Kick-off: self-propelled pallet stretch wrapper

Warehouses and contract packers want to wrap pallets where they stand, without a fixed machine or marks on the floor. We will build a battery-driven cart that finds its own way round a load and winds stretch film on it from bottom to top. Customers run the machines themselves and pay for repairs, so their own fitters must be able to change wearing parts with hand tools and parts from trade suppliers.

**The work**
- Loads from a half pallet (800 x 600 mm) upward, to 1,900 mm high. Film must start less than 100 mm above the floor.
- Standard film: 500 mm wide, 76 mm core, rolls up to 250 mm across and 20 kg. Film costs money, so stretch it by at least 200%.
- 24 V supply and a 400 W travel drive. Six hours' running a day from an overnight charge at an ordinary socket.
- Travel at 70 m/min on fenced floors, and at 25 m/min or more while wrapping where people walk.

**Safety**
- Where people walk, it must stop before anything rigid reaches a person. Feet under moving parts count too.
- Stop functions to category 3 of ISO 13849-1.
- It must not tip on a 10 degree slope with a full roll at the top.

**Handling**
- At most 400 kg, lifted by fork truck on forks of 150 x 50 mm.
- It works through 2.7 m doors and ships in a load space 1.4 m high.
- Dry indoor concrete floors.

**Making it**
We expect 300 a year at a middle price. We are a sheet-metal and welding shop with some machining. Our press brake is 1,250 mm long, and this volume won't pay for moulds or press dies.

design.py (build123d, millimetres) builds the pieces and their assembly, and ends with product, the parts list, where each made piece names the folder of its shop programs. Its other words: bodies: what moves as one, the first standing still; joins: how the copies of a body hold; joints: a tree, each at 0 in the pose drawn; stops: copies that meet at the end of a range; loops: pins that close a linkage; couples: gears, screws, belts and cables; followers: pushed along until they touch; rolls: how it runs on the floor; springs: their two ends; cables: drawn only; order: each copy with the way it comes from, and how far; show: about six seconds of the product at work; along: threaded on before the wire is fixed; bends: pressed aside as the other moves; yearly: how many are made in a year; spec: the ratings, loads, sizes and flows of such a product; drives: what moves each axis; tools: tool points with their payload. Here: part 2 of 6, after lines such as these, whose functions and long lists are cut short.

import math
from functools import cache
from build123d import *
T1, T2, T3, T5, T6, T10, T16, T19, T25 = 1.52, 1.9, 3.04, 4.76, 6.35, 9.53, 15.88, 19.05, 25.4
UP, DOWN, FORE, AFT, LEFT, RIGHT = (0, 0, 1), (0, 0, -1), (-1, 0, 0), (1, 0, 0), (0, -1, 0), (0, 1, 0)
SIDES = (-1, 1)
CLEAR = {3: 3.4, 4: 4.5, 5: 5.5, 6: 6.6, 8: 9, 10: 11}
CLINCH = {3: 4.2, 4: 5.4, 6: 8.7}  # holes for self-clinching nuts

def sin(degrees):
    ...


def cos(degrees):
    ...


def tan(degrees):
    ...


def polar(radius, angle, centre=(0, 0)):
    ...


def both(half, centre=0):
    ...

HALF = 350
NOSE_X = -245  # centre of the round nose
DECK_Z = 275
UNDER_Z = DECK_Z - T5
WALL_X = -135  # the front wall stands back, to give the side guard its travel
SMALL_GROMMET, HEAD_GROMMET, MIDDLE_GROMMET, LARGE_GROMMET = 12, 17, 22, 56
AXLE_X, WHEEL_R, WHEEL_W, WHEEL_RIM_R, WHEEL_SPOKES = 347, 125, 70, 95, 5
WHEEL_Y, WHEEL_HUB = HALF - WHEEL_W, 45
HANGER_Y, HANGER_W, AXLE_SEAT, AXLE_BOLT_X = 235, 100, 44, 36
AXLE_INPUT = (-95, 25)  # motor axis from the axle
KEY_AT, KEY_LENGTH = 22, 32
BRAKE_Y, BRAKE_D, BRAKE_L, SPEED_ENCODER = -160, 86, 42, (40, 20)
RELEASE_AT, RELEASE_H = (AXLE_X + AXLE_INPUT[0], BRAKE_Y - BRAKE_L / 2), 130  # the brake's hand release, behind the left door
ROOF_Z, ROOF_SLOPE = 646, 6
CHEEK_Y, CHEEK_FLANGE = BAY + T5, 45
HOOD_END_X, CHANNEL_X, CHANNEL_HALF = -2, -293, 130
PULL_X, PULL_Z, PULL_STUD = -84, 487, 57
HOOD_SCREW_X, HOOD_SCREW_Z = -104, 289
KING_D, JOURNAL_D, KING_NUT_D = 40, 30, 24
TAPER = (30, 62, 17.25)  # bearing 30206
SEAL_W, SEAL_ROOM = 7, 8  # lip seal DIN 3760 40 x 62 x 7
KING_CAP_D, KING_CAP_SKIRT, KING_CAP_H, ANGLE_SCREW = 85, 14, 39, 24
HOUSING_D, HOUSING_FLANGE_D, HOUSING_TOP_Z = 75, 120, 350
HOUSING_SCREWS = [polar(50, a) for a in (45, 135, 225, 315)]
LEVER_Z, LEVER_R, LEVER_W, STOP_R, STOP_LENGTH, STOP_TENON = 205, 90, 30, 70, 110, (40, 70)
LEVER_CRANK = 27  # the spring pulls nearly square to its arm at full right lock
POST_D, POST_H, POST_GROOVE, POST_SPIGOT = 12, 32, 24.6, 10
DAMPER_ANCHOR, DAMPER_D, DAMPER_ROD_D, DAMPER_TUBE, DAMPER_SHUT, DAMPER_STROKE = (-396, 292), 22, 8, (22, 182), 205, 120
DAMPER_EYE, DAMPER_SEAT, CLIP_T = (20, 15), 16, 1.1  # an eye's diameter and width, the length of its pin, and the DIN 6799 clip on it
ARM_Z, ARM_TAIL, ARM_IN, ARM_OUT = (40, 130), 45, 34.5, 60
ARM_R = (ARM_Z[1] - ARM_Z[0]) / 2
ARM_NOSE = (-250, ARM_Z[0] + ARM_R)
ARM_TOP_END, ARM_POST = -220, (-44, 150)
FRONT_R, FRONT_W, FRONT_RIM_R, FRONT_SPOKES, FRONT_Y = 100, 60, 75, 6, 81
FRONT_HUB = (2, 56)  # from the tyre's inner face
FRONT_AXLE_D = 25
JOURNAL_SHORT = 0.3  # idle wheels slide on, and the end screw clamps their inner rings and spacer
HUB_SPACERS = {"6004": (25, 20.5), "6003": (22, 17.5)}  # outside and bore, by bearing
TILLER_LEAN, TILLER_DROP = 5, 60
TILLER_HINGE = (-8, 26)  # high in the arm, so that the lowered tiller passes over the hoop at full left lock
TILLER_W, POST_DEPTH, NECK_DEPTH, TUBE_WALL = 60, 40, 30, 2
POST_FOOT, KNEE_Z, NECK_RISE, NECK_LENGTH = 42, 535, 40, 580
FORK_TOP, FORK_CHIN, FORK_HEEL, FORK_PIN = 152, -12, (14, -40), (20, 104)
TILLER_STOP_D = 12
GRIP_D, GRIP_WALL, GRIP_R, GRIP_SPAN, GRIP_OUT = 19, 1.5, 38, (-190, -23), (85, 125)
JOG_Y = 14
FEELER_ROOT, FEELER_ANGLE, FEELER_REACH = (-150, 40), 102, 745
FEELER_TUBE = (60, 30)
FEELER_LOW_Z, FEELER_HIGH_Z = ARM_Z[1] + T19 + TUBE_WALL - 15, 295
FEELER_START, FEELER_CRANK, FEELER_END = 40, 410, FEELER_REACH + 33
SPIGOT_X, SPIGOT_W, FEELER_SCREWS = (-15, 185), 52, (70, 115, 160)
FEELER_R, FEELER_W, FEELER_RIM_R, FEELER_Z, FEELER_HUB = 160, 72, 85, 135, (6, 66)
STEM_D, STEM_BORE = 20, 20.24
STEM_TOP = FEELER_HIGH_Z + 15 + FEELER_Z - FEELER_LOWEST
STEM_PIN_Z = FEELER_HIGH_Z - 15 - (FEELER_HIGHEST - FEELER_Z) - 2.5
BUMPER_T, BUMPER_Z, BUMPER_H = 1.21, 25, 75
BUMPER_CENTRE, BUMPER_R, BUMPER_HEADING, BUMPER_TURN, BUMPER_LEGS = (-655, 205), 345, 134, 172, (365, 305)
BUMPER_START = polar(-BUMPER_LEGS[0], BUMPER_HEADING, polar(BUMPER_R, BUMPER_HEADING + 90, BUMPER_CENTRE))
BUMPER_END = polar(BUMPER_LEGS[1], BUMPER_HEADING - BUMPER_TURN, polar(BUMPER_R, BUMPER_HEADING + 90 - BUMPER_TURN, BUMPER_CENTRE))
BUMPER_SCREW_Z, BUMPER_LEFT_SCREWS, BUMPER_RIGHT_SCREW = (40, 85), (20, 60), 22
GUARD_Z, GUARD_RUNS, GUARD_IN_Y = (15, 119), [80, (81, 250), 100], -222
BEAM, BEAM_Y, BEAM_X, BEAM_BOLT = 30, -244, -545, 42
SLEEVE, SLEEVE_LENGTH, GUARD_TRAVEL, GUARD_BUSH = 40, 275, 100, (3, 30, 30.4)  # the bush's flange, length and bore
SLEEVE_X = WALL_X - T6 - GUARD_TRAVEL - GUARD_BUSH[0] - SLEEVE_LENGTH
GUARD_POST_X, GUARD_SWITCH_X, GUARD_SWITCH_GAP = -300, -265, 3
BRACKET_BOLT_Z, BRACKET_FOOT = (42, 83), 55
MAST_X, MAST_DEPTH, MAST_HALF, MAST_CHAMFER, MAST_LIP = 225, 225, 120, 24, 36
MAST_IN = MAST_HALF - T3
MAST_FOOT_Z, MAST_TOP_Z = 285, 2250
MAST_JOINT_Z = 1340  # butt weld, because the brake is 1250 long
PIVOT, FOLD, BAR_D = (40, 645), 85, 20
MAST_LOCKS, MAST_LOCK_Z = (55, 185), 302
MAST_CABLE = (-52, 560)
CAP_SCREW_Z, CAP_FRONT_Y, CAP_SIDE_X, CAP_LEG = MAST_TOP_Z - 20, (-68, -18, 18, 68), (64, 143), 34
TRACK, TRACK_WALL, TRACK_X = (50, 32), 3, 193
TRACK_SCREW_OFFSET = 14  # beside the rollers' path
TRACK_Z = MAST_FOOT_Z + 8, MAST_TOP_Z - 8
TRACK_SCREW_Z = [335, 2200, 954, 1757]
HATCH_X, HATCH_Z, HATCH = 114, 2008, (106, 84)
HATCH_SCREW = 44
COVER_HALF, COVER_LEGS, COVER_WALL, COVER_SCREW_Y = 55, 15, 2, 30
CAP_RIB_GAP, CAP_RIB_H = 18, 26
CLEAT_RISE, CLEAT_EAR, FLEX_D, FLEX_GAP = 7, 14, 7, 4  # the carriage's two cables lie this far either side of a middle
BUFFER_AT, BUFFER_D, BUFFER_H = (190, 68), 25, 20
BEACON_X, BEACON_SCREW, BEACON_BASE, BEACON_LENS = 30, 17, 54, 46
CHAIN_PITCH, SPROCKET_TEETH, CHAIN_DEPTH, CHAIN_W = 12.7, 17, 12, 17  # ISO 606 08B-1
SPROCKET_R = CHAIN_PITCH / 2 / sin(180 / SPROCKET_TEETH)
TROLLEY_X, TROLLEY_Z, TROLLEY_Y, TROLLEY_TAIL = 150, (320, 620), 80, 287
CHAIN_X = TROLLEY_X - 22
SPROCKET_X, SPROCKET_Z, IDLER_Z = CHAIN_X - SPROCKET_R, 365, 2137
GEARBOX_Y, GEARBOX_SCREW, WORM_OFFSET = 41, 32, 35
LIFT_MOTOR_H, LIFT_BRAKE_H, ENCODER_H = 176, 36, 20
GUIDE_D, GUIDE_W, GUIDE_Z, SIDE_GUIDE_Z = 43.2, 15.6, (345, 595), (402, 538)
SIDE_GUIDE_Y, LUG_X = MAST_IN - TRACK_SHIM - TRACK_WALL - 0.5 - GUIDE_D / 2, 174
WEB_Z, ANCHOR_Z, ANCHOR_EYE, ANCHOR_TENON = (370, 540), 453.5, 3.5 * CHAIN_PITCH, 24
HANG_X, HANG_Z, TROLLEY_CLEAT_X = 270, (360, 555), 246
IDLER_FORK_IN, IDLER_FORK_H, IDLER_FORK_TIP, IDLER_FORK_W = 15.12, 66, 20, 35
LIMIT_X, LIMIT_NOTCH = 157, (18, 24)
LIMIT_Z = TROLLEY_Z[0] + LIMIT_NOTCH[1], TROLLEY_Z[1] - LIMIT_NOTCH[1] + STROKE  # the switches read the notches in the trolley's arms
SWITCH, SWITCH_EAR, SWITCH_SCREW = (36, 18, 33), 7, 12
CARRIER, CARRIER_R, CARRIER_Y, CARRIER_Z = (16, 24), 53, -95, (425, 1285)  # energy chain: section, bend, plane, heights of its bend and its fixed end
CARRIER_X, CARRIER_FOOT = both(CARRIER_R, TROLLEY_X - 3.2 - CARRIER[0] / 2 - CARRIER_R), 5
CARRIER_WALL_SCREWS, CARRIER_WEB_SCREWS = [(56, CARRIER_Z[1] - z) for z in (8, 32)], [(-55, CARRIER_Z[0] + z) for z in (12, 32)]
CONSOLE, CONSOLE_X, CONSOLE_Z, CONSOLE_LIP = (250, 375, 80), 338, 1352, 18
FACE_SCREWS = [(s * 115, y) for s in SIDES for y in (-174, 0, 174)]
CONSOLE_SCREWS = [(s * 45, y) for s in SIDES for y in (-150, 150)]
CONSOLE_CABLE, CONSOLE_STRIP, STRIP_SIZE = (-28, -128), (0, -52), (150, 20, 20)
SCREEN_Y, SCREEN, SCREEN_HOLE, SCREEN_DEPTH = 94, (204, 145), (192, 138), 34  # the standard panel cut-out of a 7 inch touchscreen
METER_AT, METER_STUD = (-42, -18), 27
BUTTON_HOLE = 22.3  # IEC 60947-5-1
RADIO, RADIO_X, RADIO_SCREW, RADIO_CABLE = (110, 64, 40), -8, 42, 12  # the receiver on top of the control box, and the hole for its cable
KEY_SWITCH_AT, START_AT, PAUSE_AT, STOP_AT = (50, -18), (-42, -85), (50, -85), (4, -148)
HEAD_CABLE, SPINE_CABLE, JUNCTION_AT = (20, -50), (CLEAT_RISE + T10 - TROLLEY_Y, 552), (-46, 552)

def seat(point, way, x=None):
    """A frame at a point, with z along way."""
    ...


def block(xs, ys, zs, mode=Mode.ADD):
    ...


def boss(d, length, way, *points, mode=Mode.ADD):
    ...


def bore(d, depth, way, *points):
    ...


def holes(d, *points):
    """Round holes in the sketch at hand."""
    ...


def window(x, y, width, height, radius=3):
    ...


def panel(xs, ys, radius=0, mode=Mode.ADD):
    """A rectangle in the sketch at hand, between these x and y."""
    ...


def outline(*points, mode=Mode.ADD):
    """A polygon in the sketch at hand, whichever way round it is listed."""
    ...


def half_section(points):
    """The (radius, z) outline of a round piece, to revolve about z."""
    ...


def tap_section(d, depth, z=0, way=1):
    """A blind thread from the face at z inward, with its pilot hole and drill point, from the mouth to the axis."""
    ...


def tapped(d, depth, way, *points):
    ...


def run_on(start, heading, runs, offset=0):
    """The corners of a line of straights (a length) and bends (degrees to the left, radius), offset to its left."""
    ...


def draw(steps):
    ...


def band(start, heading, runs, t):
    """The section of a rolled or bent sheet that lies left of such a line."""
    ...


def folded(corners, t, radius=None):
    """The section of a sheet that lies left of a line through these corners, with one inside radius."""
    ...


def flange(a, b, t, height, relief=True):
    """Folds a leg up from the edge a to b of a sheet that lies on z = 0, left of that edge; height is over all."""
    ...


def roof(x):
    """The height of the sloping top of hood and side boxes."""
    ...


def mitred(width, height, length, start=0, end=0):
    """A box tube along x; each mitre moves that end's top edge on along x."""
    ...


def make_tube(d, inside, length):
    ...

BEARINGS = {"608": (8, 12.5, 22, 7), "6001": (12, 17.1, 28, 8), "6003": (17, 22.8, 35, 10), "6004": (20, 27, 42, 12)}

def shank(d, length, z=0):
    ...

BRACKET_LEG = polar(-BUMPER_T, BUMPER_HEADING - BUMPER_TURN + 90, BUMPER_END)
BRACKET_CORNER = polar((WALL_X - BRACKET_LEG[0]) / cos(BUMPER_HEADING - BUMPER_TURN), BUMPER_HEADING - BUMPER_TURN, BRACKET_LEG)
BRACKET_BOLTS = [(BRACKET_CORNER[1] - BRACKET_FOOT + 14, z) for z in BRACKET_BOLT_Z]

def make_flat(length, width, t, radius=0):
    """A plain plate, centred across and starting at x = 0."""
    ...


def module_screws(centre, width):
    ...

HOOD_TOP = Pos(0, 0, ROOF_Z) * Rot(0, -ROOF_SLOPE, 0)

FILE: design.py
def make_hood_skirt():
    straight = HOOD_END_X - NOSE_X
    with BuildPart() as skirt:
        extrude(Plane.XY.offset(DECK_Z) * band((HOOD_END_X, HALF), 180, [straight, (180, HALF), straight], T1), 400)
        split(bisect_by=Plane(HOOD_TOP).offset(-T1), keep=Keep.BOTTOM)
        with BuildSketch(Plane.XZ):
            with Locations((PULL_X, PULL_Z)):
                SlotOverall(102, 28)
                with Locations(*[(x, 0) for x in both(PULL_STUD)]):
                    Circle(CLEAR[4] / 2)
            with Locations((HOOD_SCREW_X, HOOD_SCREW_Z)):
                Circle(CLEAR[6] / 2)
        extrude(amount=HALF, both=True, mode=Mode.SUBTRACT)
        bore(CLEAR[6], 10, AFT, (NOSE_X - HALF - 1, 0, HOOD_SCREW_Z))
    return skirt.part


def make_hood_top():
    """Its middle is lanced and bent down level: the channel in which the mast lies when folded."""
    centre, length = HALF + (NOSE_X - HALF) / cos(ROOF_SLOPE), HOOD_END_X - CHANNEL_X * cos(ROOF_SLOPE)
    with BuildPart() as top:
        with BuildSketch():
            with Locations((centre, 0)):
                Circle(HALF)
            panel((centre, 200), both(HALF))
            panel((HOOD_END_X, 300), both(HALF), mode=Mode.SUBTRACT)
            panel((CHANNEL_X - 4, 0), both(CHANNEL_HALF + T1), mode=Mode.SUBTRACT)
        extrude(amount=-T1)
        extrude(Plane.XZ * folded([polar(length, -ROOF_SLOPE, (CHANNEL_X, 0)), (CHANNEL_X, 0), (CHANNEL_X - 10, 0)], T1), CHANNEL_HALF, both=True)
    return top.part


def make_hood_gusset():
    floor, tip = ROOF_Z + CHANNEL_X * sin(ROOF_SLOPE) - T1, CHANNEL_X + 12
    with BuildPart() as gusset:
        with BuildSketch():
            outline((tip, floor), (HOOD_END_X, floor), (HOOD_END_X, roof(HOOD_END_X)), (tip, roof(tip)))
        extrude(amount=T1)
    return gusset.part


def make_hood_pull():
    with BuildPart() as pull:
        with BuildSketch():
            SlotOverall(134, 42)
        extrude(amount=4)
        chamfer(pull.edges().group_by(Axis.Z)[-1], 2)
        with BuildSketch():
            SlotOverall(101, 27)
        extrude(amount=-14)
        with BuildSketch(Plane.XY.offset(4)):
            SlotOverall(96, 22)
        extrude(amount=-16, mode=Mode.SUBTRACT)
        boss(17, 16, UP, (37, 0, -12))
        block(both(1, 37), both(5), (1, 4), Mode.SUBTRACT)
        boss(4, 9, DOWN, *[(x, 0, 0) for x in both(PULL_STUD)])
    return pull.part


# Transaxle and wheels; a wheel's z points outward from its inner face

def make_transaxle_case():
    """The axle lies along y."""
    with BuildPart() as case:
        with BuildSketch(Plane.XZ.offset(-130)):
            Circle(80)
            with Locations(AXLE_INPUT):
                Circle(55)
            make_hull()
        extrude(amount=100)
        boss(40, 2 * (WHEEL_Y - 12), RIGHT, (0, 12 - WHEEL_Y, 0))
        for s in SIDES:
            block(both(AXLE_SEAT / 2), both(18, s * HANGER_Y), both(AXLE_SEAT / 2))
            boss(52, 5, (0, s, 0), (0, s * (HANGER_Y + 18), 0))
            bore(20.1, 70, (0, -s, 0), (0, s * (WHEEL_Y - 12), 0))
    return case.part


def make_traction_motor():
    with BuildPart() as motor:
        revolve(half_section([(0, 0), (54, 0), (54, 12), (50, 12), (50, 175), (52, 175), (52, 190), (0, 190)]), Axis.Z)
    return motor.part


def make_traction_brake():
    with BuildPart() as brake:
        boss(BRAKE_D, BRAKE_L, UP, (0, 0, 0))
        chamfer(brake.edges().group_by(Axis.Z)[-1], 4)
        block(both(10), (0, BRAKE_D / 2), both(10, BRAKE_L / 2))
    return brake.part


def make_release_lever():
    """Held over by hand, it opens the brake so that the robot can be pushed. Drawn at rest"""
    with BuildPart() as lever:
        revolve(half_section([(0, 0), (8, 0), (8, 14), (5, 14), (5, RELEASE_H - 28), (10, RELEASE_H - 20), (10, RELEASE_H - 3), (7, RELEASE_H), (0, RELEASE_H)]), Axis.Z)
    return lever.part


def make_half_shaft():
    with BuildPart() as shaft:
        revolve(half_section([(0, -80), (10, -80), (10, -11.9), (14, -11.9), (14, 0), (10, 0), (10, WHEEL_HUB - 1), (8, WHEEL_HUB - 1), (8, WHEEL_HUB + 24), (0, WHEEL_HUB + 24)]), Axis.Z)
        with BuildSketch(Plane.YZ.offset(6.5)):
            with Locations((0, KEY_AT)):
                SlotOverall(KEY_LENGTH, 6, rotation=90)
        extrude(amount=5, mode=Mode.SUBTRACT)
    return shaft.part


def make_solid_tyre(radius, rim, width):
    with BuildPart() as tyre:
        with BuildSketch(Plane.XZ) as section:
            panel((rim, radius), (0, width))
            fillet(section.vertices().group_by(Axis.X)[-1], 9)
        revolve(axis=Axis.Z)
    return tyre.part


def wheel_disc(rim, width, hub, spokes, first):
    """A cast centre whose face is sunk between broad spokes."""
    face = width - 2
    revolve(half_section([(0, hub[0]), (27, hub[0]), (29, 22), (rim - 8, 22), (rim - 6, 2), (rim, 2), (rim, face), (rim - 5, face), (rim - 7, face - 4),
                          (28, face - 10), (27, face - 2), (23, face - 2), (23, hub[1]), (0, hub[1])]), Axis.Z)
    half = 72 / spokes
    with BuildSketch(Plane.XY.offset(28)) as gaps:
        with PolarLocations(0, spokes, first):
            outline(polar(32, -half * 0.7), polar(rim - 9, -half), (rim - 8, 0), polar(rim - 9, half), polar(32, half * 0.7))
    extrude(gaps.sketch, width, mode=Mode.SUBTRACT)


def make_rear_wheel():
    with BuildPart() as wheel:
        wheel_disc(WHEEL_RIM_R, WHEEL_W, (0, WHEEL_HUB), WHEEL_SPOKES, -26)
        bore(20.02, WHEEL_W, UP, (0, 0, 0))
        block((0, 12.8), both(3.01), (0, WHEEL_W), Mode.SUBTRACT)
    return wheel.part


def bearing_seats(name, hub):
    _, _, outside, width = BEARINGS[name]
    bore(outside - 5, 100, UP, (0, 0, 0))
    bore(outside - 0.01, width, UP, (0, 0, hub[0]), (0, 0, hub[1] - width))


def make_front_wheel():
    with BuildPart() as wheel:
        wheel_disc(FRONT_RIM_R, FRONT_W, FRONT_HUB, FRONT_SPOKES, 0)
        bearing_seats("6004", FRONT_HUB)
    return wheel.part


# Steering

KING_TOP_Z = HOUSING_TOP_Z + 31  # washer, adjusting nut and jam nut


def make_kingpin():
    r, j, n, foot = KING_D / 2, JOURNAL_D / 2, KING_NUT_D / 2, ARM_Z[1] - T10
    shoulder = HOUSING_TOP_Z - 1
    with BuildPart() as pin:
        revolve(half_section([(0, foot), (j - 1, foot), (j, foot + 1), (j, ARM_Z[1]), (r, ARM_Z[1]), (r, UNDER_Z - 1), (r - 0.6, UNDER_Z), (j - 0.005, UNDER_Z), (j - 0.005, shoulder - 1),
                              (j - 1, shoulder), (n - 1.2, shoulder), (n - 1.2, shoulder + 3), (n, shoulder + 3), (n, KING_TOP_Z - 1.2), (n - 1.2, KING_TOP_Z), (0, KING_TOP_Z)]), Axis.Z)
    return pin.part


def make_kingpin_housing():
    r, f, seat_r = HOUSING_D / 2, HOUSING_FLANGE_D / 2, TAPER[1] / 2 - 0.015
    top, foot, width = HOUSING_TOP_Z - DECK_Z, -T5 - SEAL_ROOM, TAPER[2]
    with BuildPart() as housing:
        revolve(half_section([(seat_r + 0.5, foot), (r - 0.5, foot), (r, foot + 0.5), (r, 0), (f - 0.5, 0), (f, 0.5), (f, 11.5), (f - 0.5, 12), (r, 12), (r, top - 1), (r - 1, top),
                              (seat_r + 0.5, top), (seat_r, top - 0.5), (seat_r, top - width), (27, top - width), (27, width - T5), (seat_r, width - T5), (seat_r, foot + 0.5)]), Axis.Z)
        bore(8, 12, UP, *[(x, y, 0) for x, y in HOUSING_SCREWS])
    return housing.part


def make_kingpin_cap():
    """It shuts the grease in, and holds the steering's angle sensor over the magnet on the kingpin."""
    r, socket, roof_z = KING_CAP_D / 2, HOUSING_D / 2 + 0.05, KING_CAP_H - 6
    with BuildPart() as cap:
        revolve(half_section([(socket + 0.5, -KING_CAP_SKIRT), (r - 0.5, -KING_CAP_SKIRT), (r, 0.5 - KING_CAP_SKIRT), (r, KING_CAP_H - 1), (r - 1, KING_CAP_H), (12.5, KING_CAP_H), (12.5, roof_z),
                              (33, roof_z), (33, 0), (socket, 0), (socket, 0.5 - KING_CAP_SKIRT)]), Axis.Z)
        bore(4, 6, UP, *[(0, y, roof_z) for y in both(ANGLE_SCREW)])
        bore(5, r, AFT, (0, 0, -KING_CAP_SKIRT / 2))
    return cap.part


def make_angle_sensor():
    with BuildPart() as sensor:
        block(both(ANGLE_SCREW + 6), both(7), (0, 3))
        boss(36, 15, UP, (0, 0, 0))
        bore(CLEAR[4], 3, UP, *[(x, 0, 0) for x in both(ANGLE_SCREW)])
    return sensor.part


def make_steering_lever():
    """The rear arm takes the spring; the front arm meets the stops."""
    with BuildPart() as lever:
        with BuildSketch():
            panel((-STOP_R - 14, 0), both(LEVER_W / 2), 6)
            with Locations(Rot(0, 0, LEVER_CRANK)):
                panel((0, LEVER_R + 14), both(LEVER_W / 2), 6)
            Circle(34)
            holes(KING_D + 0.4, (0, 0))
            holes(POST_SPIGOT + 0.4, polar(LEVER_R, LEVER_CRANK))
        extrude(amount=T10)
    return lever.part


def make_lever_block():
    return make_flat(BUFFER_D + 2, LEVER_W, T25)


def damper_eye():
    boss(DAMPER_EYE[0], DAMPER_EYE[1], UP, (0, 0, -DAMPER_EYE[1] / 2))
    bore(POST_D + 0.1, DAMPER_EYE[1], UP, (0, 0, -DAMPER_EYE[1] / 2))


PISTON_D, PISTON_L, DAMPER_FLOOR = DAMPER_D - 4, 12, DAMPER_TUBE[0] + 4


def make_damper_tube():
    """Along x from its eye."""
    with BuildPart() as tube:
        boss(DAMPER_D, DAMPER_TUBE[1] - DAMPER_TUBE[0], AFT, (DAMPER_TUBE[0], 0, 0))
        boss(DAMPER_ROD_D, DAMPER_TUBE[0], AFT, (0, 0, 0))
        damper_eye()
        bore(PISTON_D + 0.1, DAMPER_STROKE + PISTON_L, AFT, (DAMPER_FLOOR, 0, 0))
        bore(DAMPER_ROD_D + 0.1, DAMPER_TUBE[1], AFT, (DAMPER_FLOOR, 0, 0))
    return tube.part


def make_damper_rod():
    """Along -x from its eye."""
    reach = DAMPER_SHUT - DAMPER_FLOOR
    with BuildPart() as rod:
        boss(DAMPER_ROD_D, reach, FORE, (0, 0, 0))
        boss(PISTON_D, PISTON_L, AFT, (-reach, 0, 0))
        damper_eye()
    return rod.part


def leaned(origin, x, z, lean):
    return origin[0] + x * cos(lean) + z * sin(lean), origin[1] - x * sin(lean) + z * cos(lean)


TILLER_PIVOT = leaned(ARM_NOSE, *TILLER_HINGE, TILLER_LEAN)
TILLER_STOP = leaned(TILLER_PIVOT, FORK_HEEL[0] + TILLER_STOP_D / 2 - TILLER_HINGE[0], FORK_HEEL[1] + 8 - TILLER_HINGE[1], TILLER_LEAN - TILLER_DROP)


def arm_outline():
    with Locations(ARM_NOSE):
        Circle(ARM_R)
    panel((ARM_NOSE[0], ARM_TAIL), ARM_Z)
    holes(FRONT_AXLE_D + 0.4, (0, FRONT_R))


def make_arm_cheek(pivot_hole):
    with BuildPart() as cheek:
        with BuildSketch():
            arm_outline()
            holes(pivot_hole, TILLER_PIVOT)
            holes(TILLER_STOP_D + 0.3, TILLER_STOP)
            window(-106, ARM_NOSE[1] - 4, 128, 44, 20)
        extrude(amount=T10)
    return cheek.part


def make_left_arm_cheek():
    return make_arm_cheek(10)


def make_right_arm_cheek():
    return make_arm_cheek(12.1)


def make_arm_cover(access=0):
    with BuildPart() as cover:
        with BuildSketch():
            arm_outline()
            if access:
                holes(access, TILLER_PIVOT)
        extrude(amount=T3)
    return cover.part


def make_left_arm_cover():
    return make_arm_cover()


def make_right_arm_cover():
    return make_arm_cover(22)


def make_arm_rim():
    straight = ARM_TAIL - ARM_NOSE[0]
    with BuildPart() as rim:
        extrude(band((ARM_TAIL, ARM_Z[1]), 180, [straight, (180, ARM_R), straight], T3), ARM_OUT - T3 - ARM_IN - T10)
    return rim.part


def make_arm_top():
    with BuildPart() as top:
        with BuildSketch():
            panel((ARM_TOP_END, ARM_TAIL), both(ARM_IN))
            holes(JOURNAL_D + 0.4, (0, 0))
        extrude(amount=T10)
    return top.part


def make_spring_lug():
    with BuildPart() as lug:
        with BuildSketch() as face:
            panel(both(16), (ARM_Z[1] - ARM_POST[1], 13))
            chamfer(face.vertices().group_by(Axis.Y)[-1], 7)
            holes(POST_SPIGOT + 0.4, (0, 0))
        extrude(amount=T5)
    return lug.part


def make_tiller_stop():
    return make_tube(TILLER_STOP_D, 0, 2 * (ARM_IN + T10))


def make_front_axle():
    r, shoulder, end = FRONT_AXLE_D / 2, FRONT_Y + FRONT_HUB[0], FRONT_Y + FRONT_HUB[1] - JOURNAL_SHORT
    half = [(r, shoulder - 0.5), (r - 0.5, shoulder), (9.99, shoulder), (9.99, end - 0.8), (9.2, end), *tap_section(8, 16, end, -1)]
    with BuildPart() as axle:
        revolve(half_section(half + [(x, -z) for x, z in reversed(half)]), Axis.Z)
    return axle.part


def make_hub_spacer(name, hub):
    return make_tube(*HUB_SPACERS[name], hub[1] - hub[0] - 2 * BEARINGS[name][3])


def make_front_wheel_spacer():
    return make_hub_spacer("6004", FRONT_HUB)


def make_feeler_wheel_spacer():
    return make_hub_spacer("6003", FEELER_HUB)


def make_spring(outer, wire, length):
    with BuildPart() as coil:
        add(make_tube(outer, outer - 2 * wire, length))
        for z in (0, length):
            block(both(max(1.9 * wire, POST_D / 2) + 1), both(outer), both(max(5 * wire, POST_D + wire), z), Mode.SUBTRACT)
    return coil.part


# Tiller

FORK_HALF = TILLER_W / 2 + T3
NECK_INNER_Z = KNEE_Z + POST_DEPTH * tan(NECK_RISE) - NECK_DEPTH / cos(NECK_RISE)
KNEE_MITRE = math.degrees(math.atan2(KNEE_Z - NECK_INNER_Z, POST_DEPTH))
KNEE = (-POST_DEPTH / 2, (KNEE_Z + NECK_INNER_Z) / 2)


def make_tiller_cheek():
    front, rest = -POST_DEPTH - T3, ARM_Z[1] - ARM_NOSE[1]
    toe = [(x, (rest + x * sin(TILLER_LEAN)) / cos(TILLER_LEAN)) for x in (FORK_HEEL[0], 56)]  # these rest on the arm when the tiller stands
    with BuildPart() as cheek:
        with BuildSketch():
            outline((front, FORK_CHIN), (front + 14, FORK_CHIN), (0, FORK_HEEL[1]), FORK_HEEL, *toe, (52, 100), (-4, FORK_TOP), (front, FORK_TOP))
            holes(20.4, TILLER_HINGE)
            holes(CLEAR[5], FORK_PIN)
        extrude(amount=T3)
    return cheek.part


def make_tiller_front_plate():
    return make_flat(FORK_TOP - FORK_CHIN, TILLER_W, T3)


def make_tiller_bush():
    half = ARM_IN - 0.3
    with BuildPart() as bush:
        revolve(half_section([(6.5, -half), (9.5, -half), (10, 0.5 - half), (10, half - 0.5), (9.5, half), (6.5, half), (6.05, half - 0.45), (6.05, 0.45 - half)]), Axis.Z)
    return bush.part


def make_spring_bar():
    half = TILLER_W / 2
    with BuildPart() as bar:
        boss(10, 2 * half, UP, (0, 0, -half))
        for s in SIDES:
            tapped(5, 10, (0, 0, -s), (0, 0, s * half))
    return bar.part


def make_tiller_post():
    with BuildPart() as post:
        mitred(TILLER_W, POST_DEPTH, KNEE[1] - POST_FOOT, end=KNEE_MITRE)
    return post.part


def make_tiller_neck():
    with BuildPart() as neck:
        mitred(TILLER_W, NECK_DEPTH, NECK_LENGTH, start=KNEE_MITRE + NECK_RISE - 90)
        bore(CLEAR[4], TUBE_WALL, UP, (NECK_LENGTH - T16 / 2, 0, -NECK_DEPTH / 2))
    return neck.part


def make_tiller_cap():
    """A plug for the tube's end, which is z = 0: its buttons are fitted and wired before a screw from below holds it there."""
    width, depth = (size - 2 * TUBE_WALL - 0.8 for size in (TILLER_W, NECK_DEPTH))
    with BuildPart() as cap:
        with BuildSketch():
            RectangleRounded(width, depth, 3)
            holes(16, *[(y, 0) for y in both(JOG_Y)])
        extrude(amount=-T16)
        tapped(4, 8, RIGHT, (0, -depth / 2, -T16 / 2))
    return cap.part


GRIP_PATH = [(GRIP_SPAN[0], 0), (GRIP_SPAN[0], GRIP_OUT[0]), (GRIP_SPAN[1], GRIP_OUT[1]), (GRIP_SPAN[1], 0)]


def make_tiller_grip():
    with BuildPart() as grip:
        with BuildLine() as path:
            FilletPolyline(*GRIP_PATH, radius=GRIP_R)
        with BuildSketch(Plane((*GRIP_PATH[0], 0), z_dir=RIGHT)):
            Circle(GRIP_D / 2)
            Circle(GRIP_D / 2 - GRIP_WALL, mode=Mode.SUBTRACT)
        sweep(path=path.wire())
    return grip.part


# Feeler

FEELER_RISE = FEELER_HIGH_Z - FEELER_LOW_Z
FEELER_KNEE = FEELER_CRANK + FEELER_RISE
STEM_FOOT = FEELER_Z + FEELER_HUB[0] + JOURNAL_SHORT
FEELER_BLOCK_Z = FEELER_HIGH_Z + FEELER_TUBE[1] / 2 - TUBE_WALL - T25


def make_feeler_spigot():
    with BuildPart() as spigot:
        with BuildSketch() as plan:
            panel(SPIGOT_X, both(SPIGOT_W / 2))
            chamfer(plan.vertices().group_by(Axis.X)[-1], 4)
            holes(8, *[(x, 0) for x in FEELER_SCREWS])
        extrude(amount=T19)
    return spigot.part


def make_feeler_root():
    with BuildPart() as tube:
        mitred(*FEELER_TUBE, FEELER_CRANK - FEELER_START, end=-22.5)
        bore(CLEAR[8], 20, UP, *[(x - FEELER_START, 0, 0) for x in FEELER_SCREWS])
    return tube.part


def make_feeler_riser():
    with BuildPart() as tube:
        mitred(*FEELER_TUBE, FEELER_RISE / sin(45), 22.5, 22.5)
    return tube.part


def make_feeler_tip():
    with BuildPart() as tube:
        mitred(*FEELER_TUBE, FEELER_END - FEELER_KNEE, start=-22.5)
        bore(21, 40, UP, (FEELER_REACH - FEELER_KNEE, 0, -20))
    return tube.part


def make_feeler_block():
    end = FEELER_END - FEELER_REACH
    with BuildPart() as clamp:
        with BuildSketch():
            panel((-28, end), both(SPIGOT_W / 2))
            holes(STEM_BORE, (0, 0))
        extrude(amount=T25)
        bore(8, end, AFT, (0, 0, T25 / 2))
    return clamp.part


def make_feeler_stem():
    r, shoulder = STEM_D / 2, FEELER_Z + FEELER_HUB[1]
    with BuildPart() as stem:
        revolve(half_section([*reversed(tap_section(8, 16, STEM_FOOT)), (7.7, STEM_FOOT), (8.49, STEM_FOOT + 0.8), (8.49, shoulder), (r, shoulder),
                              (r, STEM_TOP - 0.8), (r - 0.8, STEM_TOP), *tap_section(10, 20, STEM_TOP, -1)]), Axis.Z)
        bore(4.98, STEM_D, RIGHT, (0, -r, STEM_PIN_Z))
    return stem.part


def make_feeler_knob():
    with BuildPart() as knob:
        revolve(half_section([*shank(10, 16), (12, 0), (12, 22), (22, 30), (22, 39), (19, 41), (0, 41)]), Axis.Z)
        bore(14, 20, UP, *[(*polar(25, a), 22) for a in range(0, 360, 60)])
    return knob.part


def make_feeler_tyre():
    with BuildPart() as tyre:
        with BuildSketch(Plane.XZ) as section:
            outline((FEELER_RIM_R, 10), (FEELER_RIM_R + 18, 0), (FEELER_R, 0), (FEELER_R, FEELER_W), (FEELER_RIM_R + 18, FEELER_W), (FEELER_RIM_R, FEELER_W - 10))
            fillet(section.vertices().group_by(Axis.X)[-1], 16)
            for z in (22, 36, 50):
                panel((FEELER_R - 3, FEELER_R + 1), both(1.5, z), mode=Mode.SUBTRACT)
        revolve(axis=Axis.Z)
        with BuildSketch():
            with PolarLocations(FEELER_R, 40):
                Rectangle(5, 3)
        extrude(amount=FEELER_W, mode=Mode.SUBTRACT)
    return tyre.part


def make_feeler_rim():
    r, middle = FEELER_RIM_R, FEELER_W / 2
    top = [(23, FEELER_HUB[1]), (23, middle + 2), (r - 18, middle + 2), (r - 5, FEELER_W - 7), (r, FEELER_W - 7)]
    with BuildPart() as rim:
        revolve(half_section([(0, FEELER_HUB[1]), *top, *[(x, FEELER_W - z) for x, z in reversed(top)], (0, FEELER_HUB[0])]), Axis.Z)
        bearing_seats("6003", FEELER_HUB)
    return rim.part


# Bumper; a push along one beam moves the other's reflector across its beam.
# The hoop's left end rides on the side guard, which slides back along its beam against a spring; a coded switch opens when the guard has gone 8 mm.

def along_bumper(start, heading, distance, z):
    """A frame on the hoop's outer face, with z outward."""
    return seat((*polar(distance, heading, start), z), (cos(heading + 90), sin(heading + 90), 0))


BUMPER_LEFT = [along_bumper(BUMPER_START, BUMPER_HEADING, d, z) for d in BUMPER_LEFT_SCREWS for z in BUMPER_SCREW_Z]
BUMPER_RIGHT = [along_bumper(BUMPER_END, BUMPER_HEADING - BUMPER_TURN, -BUMPER_RIGHT_SCREW, z) for z in BUMPER_SCREW_Z]
GUARD_START = polar(GUARD_RUNS[0], BUMPER_HEADING, polar(T3, BUMPER_HEADING + 90, BUMPER_START))


def bumper_holes(places, z):
    with Locations(*[Pos(0, 0, -z) * place for place in places]):
        Cylinder(CLEAR[6] / 2, 16, mode=Mode.SUBTRACT)


def make_bumper_hoop():
    with BuildPart() as hoop:
        extrude(band(BUMPER_END, BUMPER_HEADING - BUMPER_TURN + 180, [BUMPER_LEGS[1], (BUMPER_TURN, BUMPER_R), BUMPER_LEGS[0]], BUMPER_T), BUMPER_H)
        bumper_holes(BUMPER_LEFT + BUMPER_RIGHT, BUMPER_Z)
    return hoop.part


def make_reflector(angle, arc):
    r, first = BUMPER_R - BUMPER_T, angle - arc / 2
    with BuildPart() as tape:
        extrude(band(polar(r, first), first + 90, [(arc, r)], 0.6), BUMPER_H - 4)
    return tape.part


def make_guard_wall():
    with BuildPart() as wall:
        extrude(band(GUARD_START, BUMPER_HEADING - 180, GUARD_RUNS, T3), GUARD_Z[1] - T3 - GUARD_Z[0])
        bumper_holes(BUMPER_LEFT, GUARD_Z[0])
    return wall.part


def make_guard_top():
    edge = run_on(GUARD_START, BUMPER_HEADING - 180, GUARD_RUNS)
    end = edge[-1][-1]
    with BuildPart() as top:
        with BuildSketch():
            with BuildLine():
                draw(edge)
                Polyline(end, (end[0] - 25, GUARD_IN_Y), (GUARD_START[0] + 20, GUARD_IN_Y), GUARD_START)
            make_face()
        extrude(amount=T3)
    return top.part


def make_guard_sleeve():
    with BuildPart() as sleeve:
        mitred(SLEEVE, SLEEVE, SLEEVE_LENGTH)
        bore(POST_SPIGOT + 0.4, TUBE_WALL, UP, (GUARD_POST_X - SLEEVE_X, 0, -SLEEVE / 2))
    return sleeve.part


def make_guard_bush():
    """z = 0 is the sleeve's end."""
    collar, length, square = GUARD_BUSH
    with BuildPart() as bush:
        for size, radius, height in ((SLEEVE, 2 * TUBE_WALL, collar), (SLEEVE - 2 * TUBE_WALL + 0.06, TUBE_WALL, -length)):
            with BuildSketch():
                RectangleRounded(size, size, radius)
            extrude(amount=height)
        chamfer(bush.edges().group_by(Axis.Z)[0], 1)
        block(both(square / 2), both(square / 2), (-length, collar), Mode.SUBTRACT)
    return bush.part


GUARD_ANCHOR_X = SLEEVE_X - GUARD_BUSH[0] - POST_D / 2


def make_guard_beam():
    """The spring's anchor under its tip is also the guard's front stop."""
    with BuildPart() as beam:
        block((0, WALL_X - T6 - BEAM_X), both(BEAM / 2), both(BEAM / 2))
        tapped(8, 15, UP, (GUARD_ANCHOR_X - BEAM_X, 0, -BEAM / 2))
    return beam.part


def make_switch_arm():
    with BuildPart() as arm:
        with BuildSketch() as face:
            panel((-SWITCH[0] / 2 - 4, WALL_X - GUARD_SWITCH_X), both(20))
            chamfer(face.vertices().group_by(Axis.X)[0], 8)
            holes(3, *[(x, 0) for x in both(SWITCH_SCREW)])
        extrude(amount=-T5)
    return arm.part


def make_guard_flange():
    with BuildPart() as plate:
        with BuildSketch():
            RectangleRounded(SLEEVE + 20, 2 * BEAM_BOLT + 28, 5)
            holes(CLEAR[8], *[(0, z) for z in both(BEAM_BOLT)])
        extrude(amount=T6)
    return plate.part

def make_bumper_bracket():
    heading = BUMPER_HEADING - BUMPER_TURN
    with BuildPart() as bracket:
        extrude(folded([(WALL_X, BRACKET_CORNER[1] - BRACKET_FOOT), BRACKET_CORNER, polar(-BUMPER_RIGHT_SCREW - 16, heading, BRACKET_LEG)], T3), BUMPER_H)
        bumper_holes(BUMPER_RIGHT, BUMPER_Z)
        bore(CLEAR[8], T3, FORE, *[(WALL_X, y, z - BUMPER_Z) for y, z in BRACKET_BOLTS])
    return bracket.part


# Mast

GEARBOX_SCREWS = [(SPROCKET_X + sx * GEARBOX_SCREW, SPROCKET_Z + sz * GEARBOX_SCREW) for sx in SIDES for sz in SIDES]


def mast_section(low, high):
    half = [(0, MAST_HALF - MAST_CHAMFER), (MAST_CHAMFER, MAST_HALF), (MAST_DEPTH, MAST_HALF), (MAST_DEPTH, MAST_HALF - MAST_LIP)]
    extrude(Plane.XY.offset(low) * folded(half[::-1] + [(x, -y) for x, y in half], T3), high - low)
    wall_holes(CLEAR[6], SIDES, *[(TRACK_X + TRACK_SCREW_OFFSET, z) for z in TRACK_SCREW_Z if low < z < high])


def wall_holes(d, sides, *points):
    for s in sides:
        bore(d, T3, (0, s, 0), *[(x, s * MAST_IN, z) for x, z in points])


def console_points(points):
    return [(CONSOLE_X - MAST_X + x, CONSOLE_Z + y) for x, y in points]


def make_lower_mast():
    with BuildPart() as mast:
        mast_section(MAST_FOOT_Z, MAST_JOINT_Z)
        bore(LARGE_GROMMET, T3, AFT, (0, *MAST_CABLE))
        wall_holes(12.5, SIDES, PIVOT, *[(x, MAST_LOCK_Z) for x in MAST_LOCKS])
        wall_holes(CLEAR[8], [1], *GEARBOX_SCREWS)
        wall_holes(3, [-1], *[(LIMIT_X, z) for z in both(SWITCH_SCREW, LIMIT_Z[0])])
        wall_holes(CLINCH[6], [-1], *[p for p in console_points(CONSOLE_SCREWS) if p[1] < MAST_JOINT_Z])
        wall_holes(MIDDLE_GROMMET, [-1], *console_points([CONSOLE_CABLE]))
        wall_holes(4, [-1], *CARRIER_WALL_SCREWS)
        wall_holes(3, [-1], *console_points(module_screws(CONSOLE_STRIP, STRIP_SIZE[0])))
    return mast.part


def make_upper_mast():
    with BuildPart() as mast:
        mast_section(MAST_JOINT_Z, MAST_TOP_Z)
        bore(CLEAR[6], T3, AFT, *[(0, y, CAP_SCREW_Z) for y in CAP_FRONT_Y])
        wall_holes(CLEAR[6], SIDES, *[(x, CAP_SCREW_Z) for x in CAP_SIDE_X])
        wall_holes(3, [1], *[(LIMIT_X, z) for z in both(SWITCH_SCREW, LIMIT_Z[1])])
        wall_holes(3, [-1], *[(x, HATCH_Z) for x in both(HATCH_SCREW, HATCH_X)])
        wall_holes(CLINCH[6], [-1], *[p for p in console_points(CONSOLE_SCREWS) if p[1] > MAST_JOINT_Z])
        with BuildSketch(Plane.XZ.offset(MAST_IN)):
            with Locations((HATCH_X, HATCH_Z)):
                RectangleRounded(68, 64, 8)
        extrude(amount=T3, mode=Mode.SUBTRACT)
    return mast.part


def make_access_plate():
    with BuildPart() as plate:
        with BuildSketch():
            RectangleRounded(*HATCH, 2)
            holes(CLEAR[3], *[(x, 0) for x in both(HATCH_SCREW)])
        extrude(amount=T3)
    return plate.part


def mast_plug(gap):
    """A plate that fits inside the mast, with a tongue for the rear cover and holes for two buffers."""
    front, side, rear, corner = T3 + gap, MAST_IN - gap, MAST_DEPTH - T3 - gap, MAST_CHAMFER
    half = [(front, side - corner), (front + corner, side), (rear - 4, side), (rear, side - 4), (rear, COVER_HALF + 8), (MAST_DEPTH - 26, COVER_HALF + 8),
            (MAST_DEPTH - 26, COVER_HALF - 8), (MAST_DEPTH - 2, COVER_HALF - 8)]
    outline(*half, *[(x, -y) for x, y in reversed(half)])
    holes(6, *[(BUFFER_AT[0], y) for y in both(BUFFER_AT[1])])


def cover_tongue(t):
    flange((MAST_DEPTH - 2, 8 - COVER_HALF), (MAST_DEPTH - 2, COVER_HALF - 8), t, CAP_LEG, relief=False)
    bore(CLINCH[6], t, FORE, *[(MAST_DEPTH - 2, y, MAST_TOP_Z - CAP_SCREW_Z) for y in both(COVER_SCREW_Y)])


def make_mast_foot():
    with BuildPart() as foot:
        with BuildSketch():
            mast_plug(0.04)
            window(80, -20, 100, 120, 20)
        extrude(amount=T3)
        cover_tongue(T3)
    return foot.part


def make_mast_cap():
    """Drawn upside down; its legs are screwed to the mast's walls."""
    drop, front_half = MAST_TOP_Z - CAP_SCREW_Z, CAP_FRONT_Y[-1] + 14
    side_x = CAP_SIDE_X[0] - 16, CAP_SIDE_X[1] + 16
    with BuildPart() as cap:
        with BuildSketch():
            mast_plug(0.5)
            holes(CLEAR[10], (SPROCKET_X, 0))
            holes(12, (BEACON_X, 0))
            holes(CLEAR[4], *[(BEACON_X, y) for y in both(BEACON_SCREW)])
        extrude(amount=T3)
        cover_tongue(T3)
        flange((T3, front_half), (T3, -front_half), T3, CAP_LEG)
        flange((side_x[0], -MAST_IN), (side_x[1], -MAST_IN), T3, CAP_LEG)
        flange((side_x[1], MAST_IN), (side_x[0], MAST_IN), T3, CAP_LEG)
        bore(CLINCH[6], T3, AFT, *[(T3, y, drop) for y in CAP_FRONT_Y])
        bore(CLINCH[6], 2 * MAST_IN, RIGHT, *[(x, -MAST_IN, drop) for x in CAP_SIDE_X])
    return cap.part


def make_cap_rib():
    """Two of these carry the chain's pull from the tension bolt to the cap's legs."""
    with BuildPart() as rib:
        with BuildSketch() as face:
            panel(both(MAST_IN - T3), (-CAP_RIB_H, 0))
            chamfer(face.vertices().group_by(Axis.Y)[-1], 4)
        extrude(amount=T5)
    return rib.part


def make_gearbox_plate():
    """It stiffens the mast's wall behind the lift gearbox."""
    with BuildPart() as plate:
        with BuildSketch():
            panel((MAST_CHAMFER + 6, TRACK_X + 3), (MAST_LOCK_Z + 20, SPROCKET_Z + 75), 6)
            holes(CLEAR[8], *GEARBOX_SCREWS)
        extrude(amount=T5)
    return plate.part


def make_mast_pad(xs):
    with BuildPart() as pad:
        with BuildSketch():
            panel((min(xs) - 15, max(xs) + 15), both(15), 6)
            holes(10, *[(x, 0) for x in xs])
        extrude(amount=T10)
    return pad.part


def make_pivot_pad():
    return make_mast_pad(PIVOT[:1])


def make_lock_pad():
    return make_mast_pad(MAST_LOCKS)


PIVOT_BUSH_H = CHEEK_Y - MAST_HALF - T10 + 0.2


def make_pivot_bush():
    with BuildPart() as bush:
        revolve(half_section([(5.25, 0), (9.45, 0), (9.95, 0.5), (9.95, PIVOT_BUSH_H), (15, PIVOT_BUSH_H), (15, PIVOT_BUSH_H + 3.5), (14.5, PIVOT_BUSH_H + 4), (5.25, PIVOT_BUSH_H + 4)]), Axis.Z)
    return bush.part


def channel(width, legs, wall, length):
    """A stock channel along z, with its back on y = 0."""
    with BuildSketch() as section:
        panel(both(width / 2), (0, legs))
        panel(both(width / 2 - wall), (wall, legs), mode=Mode.SUBTRACT)
    extrude(section.sketch, length)


def make_guide_track():
    """Its holes lie alike from both ends: the other side takes it upside down."""
    with BuildPart() as track:
        channel(*TRACK, TRACK_WALL, TRACK_Z[1] - TRACK_Z[0])
        bore(CLINCH[6], TRACK_WALL, RIGHT, *[(TRACK_SCREW_OFFSET, 0, h) for h in sorted({h for z in TRACK_SCREW_Z for h in (z - TRACK_Z[0], TRACK_Z[1] - z)})])
    return track.part


COVER_SCREW_Z = (MAST_FOOT_Z + MAST_TOP_Z - CAP_SCREW_Z, CAP_SCREW_Z)


def make_mast_cover():
    with BuildPart() as cover:
        channel(2 * COVER_HALF, COVER_LEGS, COVER_WALL, MAST_TOP_Z - MAST_FOOT_Z)
        bore(CLEAR[6], COVER_WALL, RIGHT, *[(x, 0, z - MAST_FOOT_Z) for x in both(COVER_SCREW_Y) for z in COVER_SCREW_Z])
    return cover.part


def make_brush_strip():
    """It closes a slot beside the mast's cover, along y."""
    with BuildPart() as brush:
        block(both(5), (0, 3), TRACK_Z)
        block(both(0.75), (0, MAST_HALF - MAST_LIP - COVER_HALF - 0.5), (TROLLEY_Z[1] + 2, TRACK_Z[1]))
    return brush.part


BUFFER_REACH = TROLLEY_Z[0] - MAST_FOOT_Z - T3 - BUFFER_H, MAST_TOP_Z - T3 - BUFFER_H - TROLLEY_Z[1]


def make_buffer():
    with BuildPart() as buffer:
        revolve(half_section([*shank(6, 6), (BUFFER_D / 2, 0), (BUFFER_D / 2, BUFFER_H - 1), (BUFFER_D / 2 - 1, BUFFER_H), (0, BUFFER_H)]), Axis.Z)
    return buffer.part


# Lift

def make_lift_gearbox():
    """A worm gearbox with its motor standing on it; the output lies along y."""
    with BuildPart() as box:
        block((-62, 48), (GEARBOX_Y, MAST_IN), both(48))
        chamfer(box.edges().filter_by(Axis.Y), 8)
        bore(18.1, 60, RIGHT, (0, GEARBOX_Y, 0))
        tapped(8, 15, LEFT, *[(x - SPROCKET_X, MAST_IN, z - SPROCKET_Z) for x, z in GEARBOX_SCREWS])
    return box.part


def make_lift_motor():
    with BuildPart() as motor:
        revolve(half_section([(0, 0), (26, 0), (26, 14), (37, 14), (37, 24), (35, 24), (35, 160), (37, 160), (37, LIFT_MOTOR_H), (0, LIFT_MOTOR_H)]), Axis.Z)
    return motor.part


def make_lift_shaft():
    """Along z, which points to the left; z = 0 is the chain's plane."""
    with BuildPart() as shaft:
        revolve(half_section([(0, -GEARBOX_Y - 59.9), (9, -GEARBOX_Y - 59.9), (9, 0.1 - GEARBOX_Y), (12, 0.1 - GEARBOX_Y), (12, -8.5), (9, -8.5), (9, 27), (0, 27)]), Axis.Z)
        with BuildSketch(Plane.YZ.offset(5.5)):
            with Locations((0, 9)):
                SlotOverall(28, 6, rotation=90)
        extrude(amount=5, mode=Mode.SUBTRACT)
    return shaft.part


def sprocket_disc():
    with BuildSketch() as teeth:
        Circle(SPROCKET_R + 2.4)
        with PolarLocations(SPROCKET_R, SPROCKET_TEETH):
            Circle(4.3, mode=Mode.SUBTRACT)
    extrude(teeth.sketch, 3.6, both=True)
    boss(2 * SPROCKET_R - CHAIN_DEPTH - 0.1, 16, UP, (0, 0, -8))


def make_drive_sprocket():
    with BuildPart() as sprocket:
        sprocket_disc()
        boss(44, 34.5, UP, (0, 0, -8.5))
        bore(18.02, 40, UP, (0, 0, -10))
        block((0, 11.8), both(3.01), (-10, 30), Mode.SUBTRACT)
        bore(6, 12, AFT, (11, 0, 17))
    return sprocket.part


def make_idler_sprocket():
    with BuildPart() as sprocket:
        sprocket_disc()
        bore(BEARINGS["6001"][2] - 0.01, 16, UP, (0, 0, -8))
    return sprocket.part


def make_lift_chain():
    def loop(radius):
        with BuildSketch(mode=Mode.PRIVATE) as shape:
            with Locations((0, (IDLER_Z - SPROCKET_Z) / 2)):
                SlotCenterToCenter(IDLER_Z - SPROCKET_Z, 2 * radius, rotation=90)
        return shape.sketch
    with BuildPart() as chain:
        extrude(loop(SPROCKET_R + CHAIN_DEPTH / 2), CHAIN_W / 2, both=True)
        extrude(loop(SPROCKET_R - CHAIN_DEPTH / 2), CHAIN_W, both=True, mode=Mode.SUBTRACT)
        extrude(loop(SPROCKET_R + 2.6), 3.9, both=True, mode=Mode.SUBTRACT)
        block(both(CHAIN_DEPTH, SPROCKET_R), (CHAIN_DEPTH, IDLER_Z - SPROCKET_Z - CHAIN_DEPTH), both(CHAIN_W / 2 - 1), Mode.SUBTRACT)
    return chain.part


def make_idler_fork():
    """The bolt on top of the mast turns in the cap and draws it up; a jam nut, reached with the mast's cover off, keeps the setting."""
    out = IDLER_FORK_IN + T5
    with BuildPart() as fork:
        extrude(Plane.YZ * folded([(out, -IDLER_FORK_TIP), (out, IDLER_FORK_H + T5), (-out, IDLER_FORK_H + T5), (-out, -IDLER_FORK_TIP)], T5, 1.5 * T5), IDLER_FORK_W / 2, both=True)
        bore(12.1, 30, LEFT, (0, 0, 0))
        bore(10.5, 30, RIGHT, (0, 0, 0))
        bore(CLEAR[10], T5, UP, (0, 0, IDLER_FORK_H))
    return fork.part


def make_idler_spacer():
    return make_tube(16, 12.1, IDLER_FORK_IN - BEARINGS["6001"][3])


def make_trolley_arm():
    with BuildPart() as arm:
        with BuildSketch():
            panel((TROLLEY_X, TROLLEY_TAIL), TROLLEY_Z, 4)
            for z in TROLLEY_Z:
                window(TROLLEY_X, z, *[2 * size for size in LIMIT_NOTCH])
            holes(3, (TROLLEY_CLEAT_X, SPINE_CABLE[1] + CLEAT_EAR))
            holes(10, *[(TRACK_X, z) for z in GUIDE_Z], *[(HANG_X, z) for z in HANG_Z])
            for z in SIDE_GUIDE_Z:
                window(LUG_X + T10 + 14, z, 30, 44)
        extrude(amount=T10)
    return arm.part


def make_trolley_web():
    with BuildPart() as web:
        with BuildSketch():
            panel(both(TROLLEY_Y - T10), WEB_Z)
            panel(both(T10 / 2 + 0.2), both(ANCHOR_TENON / 2 + 0.2, ANCHOR_Z), mode=Mode.SUBTRACT)
            for z in both(ANCHOR_EYE + CHAIN_PITCH / 2, ANCHOR_Z):  # the connecting links are fitted through these, from behind
                window(0, z, 80, 40, 8)
            holes(4, *CARRIER_WEB_SCREWS)
        extrude(amount=T6)
    return web.part


def make_chain_anchor():
    """Both ends of the chain are pinned to its eyes; x = 0 is the chain's line."""
    root, neck = TROLLEY_X - CHAIN_X, ANCHOR_EYE - 10
    with BuildPart() as anchor:
        with BuildSketch():
            SlotCenterToCenter(2 * ANCHOR_EYE, CHAIN_DEPTH, rotation=90)
            outline((0, -neck), (CHAIN_DEPTH / 2, -neck), (root, -22), (root, 22), (CHAIN_DEPTH / 2, neck), (0, neck))
            panel((root, root + T6), both(ANCHOR_TENON / 2))
            holes(4.5, *[(0, z) for z in both(ANCHOR_EYE)])
        extrude(amount=T10)
    return anchor.part


def make_connecting_link():
    """ISO 606 08B-1: two hardened pins along z, the second one pitch up y."""
    with BuildPart() as chain_link:
        boss(4.45, 14.6, UP, *[(0, y, -7.3) for y in (0, CHAIN_PITCH)])
        with BuildSketch(Plane.XY.offset(-7.15), Plane.XY.offset(5.65)):
            with Locations((0, CHAIN_PITCH / 2)):
                SlotCenterToCenter(CHAIN_PITCH, 11, rotation=90)
        extrude(amount=1.5)
    return chain_link.part


def make_cable_carrier():
    """An energy chain in the mast's front left corner, with its wall bracket."""
    (depth, width), (bend, top) = CARRIER, CARRIER_Z
    with BuildPart() as carrier:
        block((CARRIER_X[0] - 2, CARRIER_WALL_SCREWS[0][0] + 8), (-MAST_IN, CARRIER_FOOT - MAST_IN), (top - 40, top))
        block((CARRIER_X[0] - 2, CARRIER_X[0] + depth / 2), (-MAST_IN, CARRIER_Y), (top - 40, top))
        for wall, mode in ((0, Mode.ADD), (3, Mode.SUBTRACT)):
            half = depth / 2 - wall
            links = band((CARRIER_X[0] - half, top), 270, [top - bend, (180, CARRIER_R + half), 25], 2 * half)
            extrude(Plane.XZ.offset(-CARRIER_Y) * links, width / 2 - wall, both=True, mode=mode)
        bore(CLEAR[4], CARRIER_FOOT, RIGHT, *[(x, -MAST_IN, z) for x, z in CARRIER_WALL_SCREWS])
    return carrier.part


def make_carrier_end():
    """The energy chain's bracket on the trolley; x = 0 is the web's front."""
    (depth, width), zs = CARRIER, (CARRIER_Z[0] + 4, CARRIER_Z[0] + 40)
    with BuildPart() as end:
        block((-3, 0), (CARRIER_Y, CARRIER_WEB_SCREWS[0][0] + 8), zs)
        block((-3 - depth, 0), both(width / 2 + 2, CARRIER_Y), zs)
        block((-3 - depth, -3), both(width / 2 + 0.2, CARRIER_Y), zs, Mode.SUBTRACT)
        bore(CLEAR[4], 3, FORE, *[(0, y, z) for y, z in CARRIER_WEB_SCREWS])
    return end.part


def make_roller_lug():
    with BuildPart() as lug:
        with BuildSketch() as face:
            panel((TROLLEY_Y - SIDE_GUIDE_Y, 14), both(16))
            chamfer(face.vertices().group_by(Axis.X)[-1], 5)
            holes(10, (0, 0))
        extrude(amount=T10)
    return lug.part


def make_guide_roller():
    r = GUIDE_D / 2
    with BuildPart() as roller:
        revolve(half_section([(6.55, 0), (r - 1, 0), (r, 1), (r, GUIDE_W - 1), (r - 1, GUIDE_W), (6.55, GUIDE_W), (6.05, GUIDE_W - 0.5), (6.05, 0.5)]), Axis.Z)
    return roller.part


# Controls and electrics

def make_console_body():
    (w, h, d), lip = CONSOLE, CONSOLE_LIP
    with BuildPart() as body:
        extrude(Plane.XZ * folded([(lip - w / 2, 0), (-w / 2, 0), (-w / 2, -d), (w / 2, -d), (w / 2, 0), (w / 2 - lip, 0)], T2), h / 2 - T2, both=True)
        bore(CLINCH[4], T2, DOWN, *[(x, y, 0) for x, y in FACE_SCREWS])
        bore(CLEAR[6], T2, UP, *[(x, y, -d) for x, y in CONSOLE_SCREWS])
        bore(30, T2, UP, (*CONSOLE_CABLE, -d))
        bore(8, T2, UP, *[(MAST_X + x - CONSOLE_X, z - CONSOLE_Z, -d) for x, z in CARRIER_WALL_SCREWS])  # room for the tips of the energy chain's screws
        bore(CLEAR[3], T2, UP, *[(x, y, -d) for x, y in module_screws(CONSOLE_STRIP, STRIP_SIZE[0])])
    return body.part


def make_console_end():
    return make_flat(CONSOLE[2], CONSOLE[0], T2, 2 * T2)


def make_console_top():
    """The upper end, which carries the radio receiver."""
    with BuildPart() as top:
        add(make_console_end())
        bore(CLEAR[4], T2, UP, *[(CONSOLE[2] / 2, y, 0) for y in both(RADIO_SCREW, -RADIO_X)])
        bore(RADIO_CABLE, T2, UP, (CONSOLE[2] / 2, -RADIO_X, 0))
    return top.part


def make_console_face():
    with BuildPart() as face:
        with BuildSketch():
            RectangleRounded(*CONSOLE[:2], 2)
            holes(CLEAR[4], *FACE_SCREWS)
            window(0, SCREEN_Y, *SCREEN_HOLE, 1)
            window(*METER_AT, 45, 26, 1)
            holes(CLEAR[3], *[(x, METER_AT[1]) for x in both(METER_STUD, METER_AT[0])])
            holes(BUTTON_HOLE, KEY_SWITCH_AT, START_AT, PAUSE_AT, STOP_AT)
        extrude(amount=-T2)
    return face.part


def make_touchscreen():
    with BuildPart() as screen:
        with BuildSketch():
            RectangleRounded(*SCREEN, 4)
        extrude(amount=6)
        with BuildSketch():
            RectangleRounded(SCREEN_HOLE[0] - 1, SCREEN_HOLE[1] - 1, 2)
        extrude(amount=-SCREEN_DEPTH)
        block(both(83), both(49), (4, 6), Mode.SUBTRACT)
        tapped(4, 8, UP, *[(0, y, -SCREEN_DEPTH) for y in both(45)])
    return screen.part
